**Hand-over after the visit to the salamander maker**

They build an open-fronted salamander grill for restaurant kitchens and need its removable food rack: a wire grill rack with two handles. The cook loads it, slides it in under the heaters, draws it out hot and carries it to the bench. They want 5,000 a year, mid-priced trade equipment.

**The oven (fixed)**
- Side guides: 408 mm between their upright walls, ledges 12 mm wide, 12 mm of clear height, 260 mm deep from the oven's face.
- The mouth is as wide as the guides. The face is flat for 50 mm on each side of it, then come the controls.
- The rack must stop by itself before it reaches the back wall.
- Wires see up to 300 C. Heat pours straight out of the mouth.

**Food**
- Six slices of toasting bread, 110 mm square, at once.
- Baguette slices 60 mm across must lie steady.
- Fat and crumbs must fall through.
- Full load is 1.5 kg. In the oven the rack may sag 5 mm at most, even with all of it in one dish 100 mm across, anywhere.
- Carried by both handles, cold, it must take three times the full load, evenly spread, without a permanent set. Hot, it must take the full load.

**Handling**
- At least 80 mm of grip per hand, starting 25 mm or more ahead of the oven's face.
- Nothing more than 140 mm ahead of the face; people pass close by.
- Handles fit for bare hands after ten minutes at full heat.
- Empty mass under 0.7 kg.
- It will be dropped from a 900 mm bench and should survive.

**Hygiene**
- Scrubbed daily. No rust or flaking, even where it rubs on the guides.
- Food contact to Regulation (EC) 1935/2004.

**Our shop**
We are a wire-goods maker. There is no money for a mould, and no skilled hand welder to spare for this job.

**Design reasoning**

**What the oven and the cook ask**

Three cases size the rack. In the oven its sides lie on the guides, and the worst load is 1.5 kg (14.7 N) in one small dish. Carried cold, it hangs from two handles at its front edge with 4.5 kg (44 N) spread over it. Carried hot, it has 14.7 N, but steel at 300 C has lost about half its strength. Carrying is the hard case, because the load's centre lies far behind the hands.

**A frame for the guides, a wider rod for the hands**

The simplest layout runs the frame's sides forward and puts a handle on each. Inside 408 mm guides, those handles would stand mostly in front of the mouth, in the heat, and only their ends would stop the rack, against the hot face.

Instead, a U-shaped frame forms the rear edge and both running edges, and a separate front rod closes it. The frame is 404 mm wide. The rod is 460 mm wide, so it overhangs 28 mm a side and meets the oven's face. Its ends bend forward and carry the handles, whose inner sides lie 10 mm outside the mouth's edges.

The frame's rear edge lies 250 mm behind the rod, centre to centre. The deck takes two rows of three slices (330 x 220 mm).

**Which way the food wires run**

Wires from front to rear would span only 244 mm and need no prop. But filling the width at the same spacing takes fifteen of them, with their ends lined up along the front rod, near the fingers. Wires across the rack need nine, plus one centre wire underneath, and their ends bear on the sides that lie on the guides. I take those.

A 60 mm slice lies steady if the next wire is always within 30 mm of its middle. Seven wires would be 31 mm apart, and eight, at 28 mm, would leave only 2 mm of slice over the next wire. Nine at 24.5 mm leave 5.5 mm of slice over the next wire.

**Wire sizes for the dish**

In mid-rack the dish stands on four wires, 3.7 N each. Without a centre wire they would sag 3.7 x 398³ / (48 x 179,000 x 3.02) = 9 mm at 300 C. With a 4.5 mm centre wire taking the whole load, the sag is 14.7 x 244³ / (48 x 179,000 x 20.1) = 1.2 mm, plus 0.7 mm for the bars at its ends.

Strength sets the centre wire's size. The crossing welds soften its middle to 110 MPa at 300 C, and it sees 14.7 x 244 / 4 / 8.95 = 100 MPa. In 3.6 mm wire it would see 196 MPa.

The cross wires are 2.8 mm. With the dish midway between a side and the centre wire, they sag 1.1 mm, or 1.5 mm near the front and rear edges, where only three wires bear it. The centre wire's top is level with the frame's, so each cross wire bears on three points. They are 402 mm long, ending 1 mm inside the frame's outline, where they cannot catch the guides.

**The joints that carry the rack**

Welding softens the wire, so the joints between frame and front rod count as annealed: usually 230 MPa cold but only 190 guaranteed, 110 to 135 MPa at 300 C. If the two sides take everything, each bears 44 N x 122 mm / 2 plus 0.29 N m from the rack's weight, or 2.97 N m. In 6 mm wire that is 140 MPa. In 5.2 mm wire, which is lighter, it would be 213 MPa, past the guaranteed 190.

At the guaranteed 190 MPa the sides alone take (190 x 21.2 - 290) x 2 / 122 = 61 N before the first set. The rating, 18 N, is less than a third of that.

**Steel that can be scratched**

Chrome-plated mild steel is cheaper and just as bright, but the guides would wear through the plate and rust would follow. All wires are 304 stainless, electropolished after welding. They are ordered bright drawn with a proof stress of at least 500 MPa, which the threaded ends need.

**Handles without a mould**

Bare wire loops would burn the hand. A moulded grip of our own needs a tool. A catalogue phenolic grip, 25 mm across and 90 mm long, comes with a blind brass bush, M6 and 18 mm deep.

The thread root at the handle's neck takes 44 N x 153 mm / 2 plus 0.37 N m, or 3.74 N m. On M6 that is 350 MPa, against 500. M5 would see 587 MPa.

The handle is turned on until the rod's flat tip meets the bush's floor. Tightening with 4 N m gives roughly 4.7 kN, which closes within the brass and does not load the phenolic. The floor is 4 mm thick and sees 4,700 / (π x 4.4 x 4) = 85 MPa in shear. Three millimetres of thread stay bare, so that the tip reaches the floor before the bush can meet the rod's shoulder.

An empty rack held by one handle tries to turn it with about 1.5 N m. I estimate 2.5 N m to undo it, still to be tested. Heat-proof thread lock backs this up and keeps wash water out.

**Making 5,000 a year**

- Cross wires are straightened from coil, cut and chamfered. One length serves all nine.
- The centre wire is cut square, with 1.3 mm of extra length for its two butt welds.
- The frame is cut square with 0.4 mm extra per leg and bent twice on a CNC wire former. Its 10 mm centre-line radius leaves more than one wire diameter inside the bend.
- The front rod is chamfered, peeled and thread rolled while straight, then bent twice. Fifteen millimetres of plain straight rod separate bend and thread.
- The four T-joints are resistance butt welded in a jig. The extra length upsets into small beads, with no filler and no hand welder.
- The 27 crossings are resistance welded a row at a time, which the level tops allow.

**Order of assembly**

1. Lay the front rod in the jig, then the frame and centre wire face down, so that the plate levels their tops.
2. Weld the four T-joints.
3. Turn the work over, lay the nine wires in a comb and weld the crossings.
4. Deburr, straighten, degrease and electropolish.
5. Apply thread lock and tighten both handles.

**Check against the brief**

- Guide width: met. 404 mm grows by 404 x 17e-6 x 280 = 1.9 mm, leaving 2.1 mm. Pushed fully to one side, the other running edge still lies on its ledge.
- Guide height and depth: met. The running edges with cross wires are 8.8 mm high; the frame reaches about 250 mm in.
- Stop: met. At least 10 mm of straight rod bears on the face each side, even with the rack pushed over.
- Controls: met. The handles measure 478.5 mm over their outsides; the flat face allows 508 mm.
- Six slices: met.
- Baguette slices: met between the first and last wires. Beyond them a slice leans on the lower front rod or rear edge, tilted but steady, as these lie 27 mm from the wire, within 30; the gaps there are 22 and 23 mm.
- Fat and crumbs: met, with 21.7 mm gaps between wires.
- Sag in the oven: about 2 mm at most by calculation, but to be tested hot.
- Three times the load, cold: met by calculation, 2,970 / 21.2 = 140 MPa against the guaranteed 190, but to be tested: first weldments get a proof load.
- Full load, hot: met when evenly spread, 56 MPa against 110. All in one dish at the rear, it gives (14.7 x 197 / 2 + 300) / 21.2 = 82 MPa, also met; a 5.2 mm frame would see about 120. In a rear corner, though, one side could bear seven eighths of the dish, plus 300 N mm from the rack's weight: (14.7 x 197 x 7/8 + 300) / 21.2 = 134 MPa. That is past 110, so the frame must go to 6.5 mm wire, which isn't in the model yet: (14.7 x 197 x 7/8 + 330) / 27.0 = 106 MPa, so close that it must still be tested there, hot. The rack would then weigh about 0.70 kg, so the handles must be weighed first.
- Grip: met, 90 mm long, starting 31 mm ahead of the face.
- Reach: met, 121 mm ahead of the face.
- Bare hands after ten minutes: to be tested.
- Mass: met as modelled, 0.66 kg, to be confirmed by weighing the bought handles.
- Drop: to be tested. Phenolic is brittle.
- Flaking: met; there is no coating to wear through.
- Rust: 304 resists it, but the welds and rubbed edges are to be tested.
- Food contact: the steel suits it; compliance is to be tested.
- Price: not costed.

Weak spots remain. A 3 kg dish carried hot brings the front joints to 98 MPa in mid-rack, and past their limit of 110 if it stands more than 17 mm farther back. A loaded rack needs both hands: 1.5 kg on one handle twists it with 4.8 N m, more than the tightening alone resists. It could drop hot food, so the thread lock must hold 5 N m by itself on a hot, often-washed handle, to be tested. With a dish at the far side the twist is 14.7 x 0.379 plus 1.5 from the rack's weight, or about 7 N m, which the lock must hold too. That puts 330 MPa of shear on the M6 root, past its 500 / √3 = 289. I ask the grill's maker whether a line in its instructions is enough: always carry the rack with both hands. If not, rod and bush need an M8 thread, and the rod thicker wire to roll it on, whose weight must be saved elsewhere. On a bench, the handles hold the front rod about 7 mm up.

Open points, which hold up the release of the model that follows:

- The thread lock's hot strength.
- The 6.5 mm frame: its mass, and the hot carry with a dish in a rear corner.
- Carrying with one hand: the maker's answer.

design.py (build123d, millimetres) builds the pieces and their assembly, and ends with product, the parts list, where each made piece names the folder of its shop programs. Its other words: bodies: what moves as one, the first standing still; joins: how the copies of a body hold; order: each copy with the way it comes from, and how far; stands: false if it is held, hung or bolted down; set: formed after fitting; part_of: the larger machine; carries: the load of its use; yearly: how many are made in a year; spec: the ratings, loads, sizes and flows of such a product; aside: pushed off its place meanwhile.

FILE: design.py
"""Wire rack with two handles for a salamander toaster."""
from build123d import *


# Handle thread: M6 x 1 (ISO 261), 6g on the rod and 6H in the insert
THREAD_D = 6
THREAD_PITCH = 1
THREAD_SHOWN = 3
THREAD_ENGAGED = 18
THREAD_LENGTH = THREAD_SHOWN + THREAD_ENGAGED

# Front rod
RACK_WIDTH = 460
ROD_D = 6.5
ROD_BEND_R = 10
ROD_CHAMFER = 0.8  # starts the thread, and leaves a flat tip to bear on the insert's floor
NECK_REACH = 28  # from the front rod's axis to the handle's neck
ROD_LEG = NECK_REACH + THREAD_ENGAGED
HANDLE_X = (RACK_WIDTH - ROD_D) / 2

# Cross wires
WIRE_D = 2.8
WIRE_COUNT = 9
WIRE_PITCH = 24.5
WIRE_INSET = 1  # keeps the ends clear of the oven's guides
WIRE_CHAMFER = 0.5

# Frame and centre wire
FRAME_D = 6
FRAME_WIDTH = 404
FRAME_DEPTH = 250  # between the axes of front rod and rear edge
FRAME_BEND_R = 10
FRAME_X = (FRAME_WIDTH - FRAME_D) / 2
FRAME_LEG = FRAME_DEPTH - ROD_D / 2
WIRE_LENGTH = FRAME_WIDTH - 2 * WIRE_INSET
CENTRE_D = 4.5
CENTRE_LENGTH = FRAME_LEG - FRAME_D / 2
CENTRE_RISE = (FRAME_D - CENTRE_D) / 2  # its top is level with the frame's

# Beads of the four T-joints, and the extra wire that welding upsets into each
BEAD_LENGTH = 2  # along the wire, from the bar's skin
BEAD_INSET = 0.2  # the foot stays this far below the bar's crown
FRAME_UPSET = 0.4
CENTRE_FRONT_UPSET = 0.7
CENTRE_REAR_UPSET = 0.6

# Handle: a stock phenolic grip, 25 x 90
HANDLE_LENGTH = 90
HANDLE_D = 25
NECK_D = 19.5
CONE_LENGTH = 48
SWELL_R = 120
DOME_HEIGHT = 2.5
HANDLE_EDGE_R = 0.6

# Insert: the grip's blind bush. The rod's tip is tightened against its floor
INSERT_D = 10
INSERT_FLOOR = 4
INSERT_LENGTH = THREAD_ENGAGED + INSERT_FLOOR
GROOVE_D = 8.4
GROOVE_WIDTH = 2
GROOVE_STARTS = (5, 11)  # from the mouth
RELIEF_D = 6.3
RELIEF_WIDTH = 2.5
MOUTH_D = 6.6

# Places: the rack lies level, with the front rod along x
AXIS_Z = HANDLE_D / 2
FIRST_WIRE_Y = (FRAME_DEPTH - (WIRE_COUNT - 1) * WIRE_PITCH) / 2
WIRE_Z = AXIS_Z + (FRAME_D + WIRE_D) / 2  # the cross wires just touch the top of the frame and centre wire

RATED_NEWTONS = 18  # 1.8 kg of food: less than a third of what starts to bend the rack when it is carried
WIRE_GRADE = "EN 10088-3 1.4301 +C800, bright drawn, proof stress 500 MPa or more"  # only 190 guaranteed beside the welds


def bent_u(d, half_width, leg, radius):
    """Round wire bent to a U: its back lies along X and its legs point to -Y."""
    with BuildPart() as wire:
        with BuildLine() as path:
            FilletPolyline((-half_width, -leg), (-half_width, 0), (half_width, 0), (half_width, -leg), radius=radius)
        with BuildSketch(Plane(path.line @ 0, z_dir=path.line % 0)):
            Circle(d / 2)
        sweep()
    return wire.part


def weld_bead(d, bar_d, rise=0):
    """The upset end of a wire that comes from +Y and saddles a bar along X, whose axis lies lower by rise."""
    with BuildPart() as bead:
        with BuildSketch(Plane.XZ):
            with Locations((0, -rise)):
                Circle(bar_d / 2 - BEAD_INSET)
        with BuildSketch(Plane.XZ.offset(-bar_d / 2 - BEAD_LENGTH)):
            Circle(d / 2)
        loft()
        with Locations((0, 0, -rise)):
            Cylinder(bar_d / 2, 2 * bar_d, rotation=(0, 90, 0), mode=Mode.SUBTRACT)
    return bead.part


def make_frame():
    """Rear edge and both running edges, with the ends as welded to the front rod."""
    bead = weld_bead(FRAME_D, ROD_D)
    with BuildPart() as frame:
        add(bent_u(FRAME_D, FRAME_X, FRAME_LEG - BEAD_LENGTH, FRAME_BEND_R))
        with Locations((-FRAME_X, -FRAME_DEPTH), (FRAME_X, -FRAME_DEPTH)):
            add(bead)
    return frame.part


def make_front_rod():
    """Closes the frame, stops the rack at the oven's face and carries the handles on its reduced M6 ends."""
    with BuildPart() as rod:
        add(bent_u(ROD_D, HANDLE_X, ROD_LEG - THREAD_LENGTH, ROD_BEND_R))
        with BuildSketch(Plane.XZ.offset(ROD_LEG - THREAD_LENGTH)):
            with Locations((-HANDLE_X, 0), (HANDLE_X, 0)):
                Circle(THREAD_D / 2)
        extrude(amount=THREAD_LENGTH)
        chamfer(rod.edges().group_by(Axis.Y)[0], ROD_CHAMFER)
    return rod.part


def make_centre_wire():
    """Props the cross wires at mid-span, with the ends as welded to the front rod and the rear edge."""
    with BuildPart() as wire:
        with BuildSketch(Plane.XZ.offset(-ROD_D / 2 - BEAD_LENGTH)):
            Circle(CENTRE_D / 2)
        extrude(amount=CENTRE_LENGTH - 2 * BEAD_LENGTH, dir=(0, 1, 0))
        add(weld_bead(CENTRE_D, ROD_D, CENTRE_RISE))
        add(Location((0, FRAME_DEPTH, 0), (0, 0, 180)) * weld_bead(CENTRE_D, FRAME_D, CENTRE_RISE))
    return wire.part


def make_cross_wire():
    """Carries the food."""
    with BuildPart() as wire:
        with BuildSketch(Plane.YZ):
            Circle(WIRE_D / 2)
        extrude(amount=WIRE_LENGTH / 2, both=True)
        chamfer(wire.edges().filter_by(GeomType.CIRCLE), WIRE_CHAMFER)
    return wire.part


def insert_body():
    """The insert's outside, along Z from its mouth. Knurled lands take torque, grooves take pull."""
    with BuildPart() as body:
        with BuildSketch(Plane.XZ):
            Rectangle(INSERT_D / 2, INSERT_LENGTH, align=Align.MIN)
            with Locations([(GROOVE_D / 2, start) for start in GROOVE_STARTS]):
                Rectangle(INSERT_D, GROOVE_WIDTH, align=Align.MIN, mode=Mode.SUBTRACT)
        revolve(axis=Axis.Z)
    return body.part


def make_insert():
    """Blind M6 bush, which comes moulded into the handle"""
    with BuildPart() as insert:
        add(insert_body())
        with Locations(Plane.XY.reverse()):
            CounterSinkHole(THREAD_D / 2, MOUTH_D / 2, THREAD_ENGAGED, 90)
        with BuildSketch(Plane.XY.offset(THREAD_ENGAGED)):
            Circle(RELIEF_D / 2)
        extrude(amount=-RELIEF_WIDTH, mode=Mode.SUBTRACT)
    return insert.part


def make_handle():
    """Solid phenolic grip, along Z from its neck: a cone that swells into a domed barrel."""
    neck, swell = (NECK_D / 2, 0), (HANDLE_D / 2, CONE_LENGTH)
    rim, crown = (HANDLE_D / 2, HANDLE_LENGTH - DOME_HEIGHT), (0, HANDLE_LENGTH)
    with BuildPart() as handle:
        with BuildSketch(Plane.XZ) as half:
            with BuildLine():
                Polyline(crown, (0, 0), neck, swell, rim)
                TangentArc(crown, rim, tangent=(1, 0))
            make_face()
            for corner, radius in ((swell, SWELL_R), (neck, HANDLE_EDGE_R), (rim, HANDLE_EDGE_R)):
                fillet(half.vertices().sort_by_distance(corner)[0], radius)
        revolve(axis=Axis.Z)
        add(insert_body(), mode=Mode.SUBTRACT)
    return handle.part


if __name__ == "__main__":
    cross_wire, insert, handle = make_cross_wire(), make_insert(), make_handle()
    rows = [Location((0, FIRST_WIRE_Y + k * WIRE_PITCH, WIRE_Z)) for k in range(WIRE_COUNT)]
    necks = [Location((x, -NECK_REACH, AXIS_Z), (90, 0, 0)) for x in (-HANDLE_X, HANDLE_X)]
    assembly = Compound(children=[
        Location((0, FRAME_DEPTH, AXIS_Z)) * make_frame(),  # Frame-1
        Location((0, 0, AXIS_Z)) * make_front_rod(),  # Front rod-1
        Location((0, 0, AXIS_Z + CENTRE_RISE)) * make_centre_wire(),  # Centre wire-1
        *[row * cross_wire for row in rows],  # Cross wire
        *[neck * insert for neck in necks],  # Insert
        *[neck * handle for neck in necks],  # Handle
    ])

CROSS_WIRES = [f"Cross wire-{k + 1}" for k in range(WIRE_COUNT)]
STAINLESS = {"material": "stainless steel 304", "finish": "polished stainless steel"}
GRIP = "phenolic cylindrical handle 25 x 90 with blind brass bush M6 x 18"

product = {
    "name": "Salamander grill rack",
    "yearly": 5000,
    "pieces": {
        # The square ends of frame and centre wire are upset into their beads after fitting, by the butt welder
        "Frame": {"folder": "frame", **STAINLESS, "set": True},
        "Front rod": {"folder": "front_rod", **STAINLESS, "threads": [
            {"male": True, "d": THREAD_D, "pitch": THREAD_PITCH, "from": [x, -ROD_LEG, 0], "to": [x, THREAD_LENGTH - ROD_LEG, 0]}
            for x in (-HANDLE_X, HANDLE_X)]},
        "Centre wire": {"folder": "centre_wire", **STAINLESS, "set": True},
        "Cross wire": {"folder": "cross_wire", **STAINLESS},
        "Insert": {"bought": GRIP, "material": "brass C360", "finish": "brass", "threads": [
            {"male": False, "d": THREAD_D, "pitch": THREAD_PITCH, "from": [0, 0, 0], "to": [0, 0, THREAD_ENGAGED - RELIEF_WIDTH]}]},
        "Handle": {"bought": GRIP, "material": "bakelite", "finish": "glossy black plastic"},
    },
    "bodies": {"rack": ["Frame-1"]},
    "joins": [
        # Four resistance butt-welded T-joints
        ["Frame-1", "Front rod-1", "weld"],
        ["Centre wire-1", "Frame-1", "weld"],
        ["Centre wire-1", "Front rod-1", "weld"],
        # Twenty-seven resistance-welded crossings
        *[[wire, under, "weld"] for wire in CROSS_WIRES for under in ("Frame-1", "Centre wire-1")],
        # Each handle is tightened home with 4 N m; heat-proof thread lock backs that up and keeps wash water out.
        *[[f"Insert-{k}", "Front rod-1", "glue"] for k in (1, 2)],
    ],
    "order": [
        # Laid face down on the jig's plate, which levels the tops of frame and centre wire.
        # The bars stand off by the upsets until the butt welder closes
        {"put": ["Front rod-1"]},
        {"put": ["Frame-1"], "from": [0, 0, -1], "travel": 20, "aside": {"Front rod-1": [0, -FRAME_UPSET, 0]}},
        {"put": ["Centre wire-1"], "from": [0, 0, -1], "travel": 20,
         "aside": {"Front rod-1": [0, -CENTRE_FRONT_UPSET, 0], "Frame-1": [0, CENTRE_REAR_UPSET, 0]}},
        {"put": CROSS_WIRES, "from": [0, 0, 1], "travel": 20},
        # The handles are screwed onto the polished weldment
        *[{"put": [f"Insert-{k}", f"Handle-{k}"], "from": [0, -1, 0], "travel": 30} for k in (1, 2)],
    ],
    "part_of": "salamander grill",
    "stands": False,  # carried level by both handles, which strains it more than lying on the oven's guides
    "carries": [{"on": CROSS_WIRES, "newtons": RATED_NEWTONS}],
    "spec": {
        "size": [2 * HANDLE_X + HANDLE_D, FRAME_DEPTH + FRAME_D / 2 + NECK_REACH + HANDLE_LENGTH, HANDLE_D],
        "grams": 660,
        "use": "held, wet",  # carried by hand and scrubbed daily
        "drop_mm": 900,
        "celsius": [5, 110],  # at the handles, which stay outside the oven; the wires reach 300
    },
}
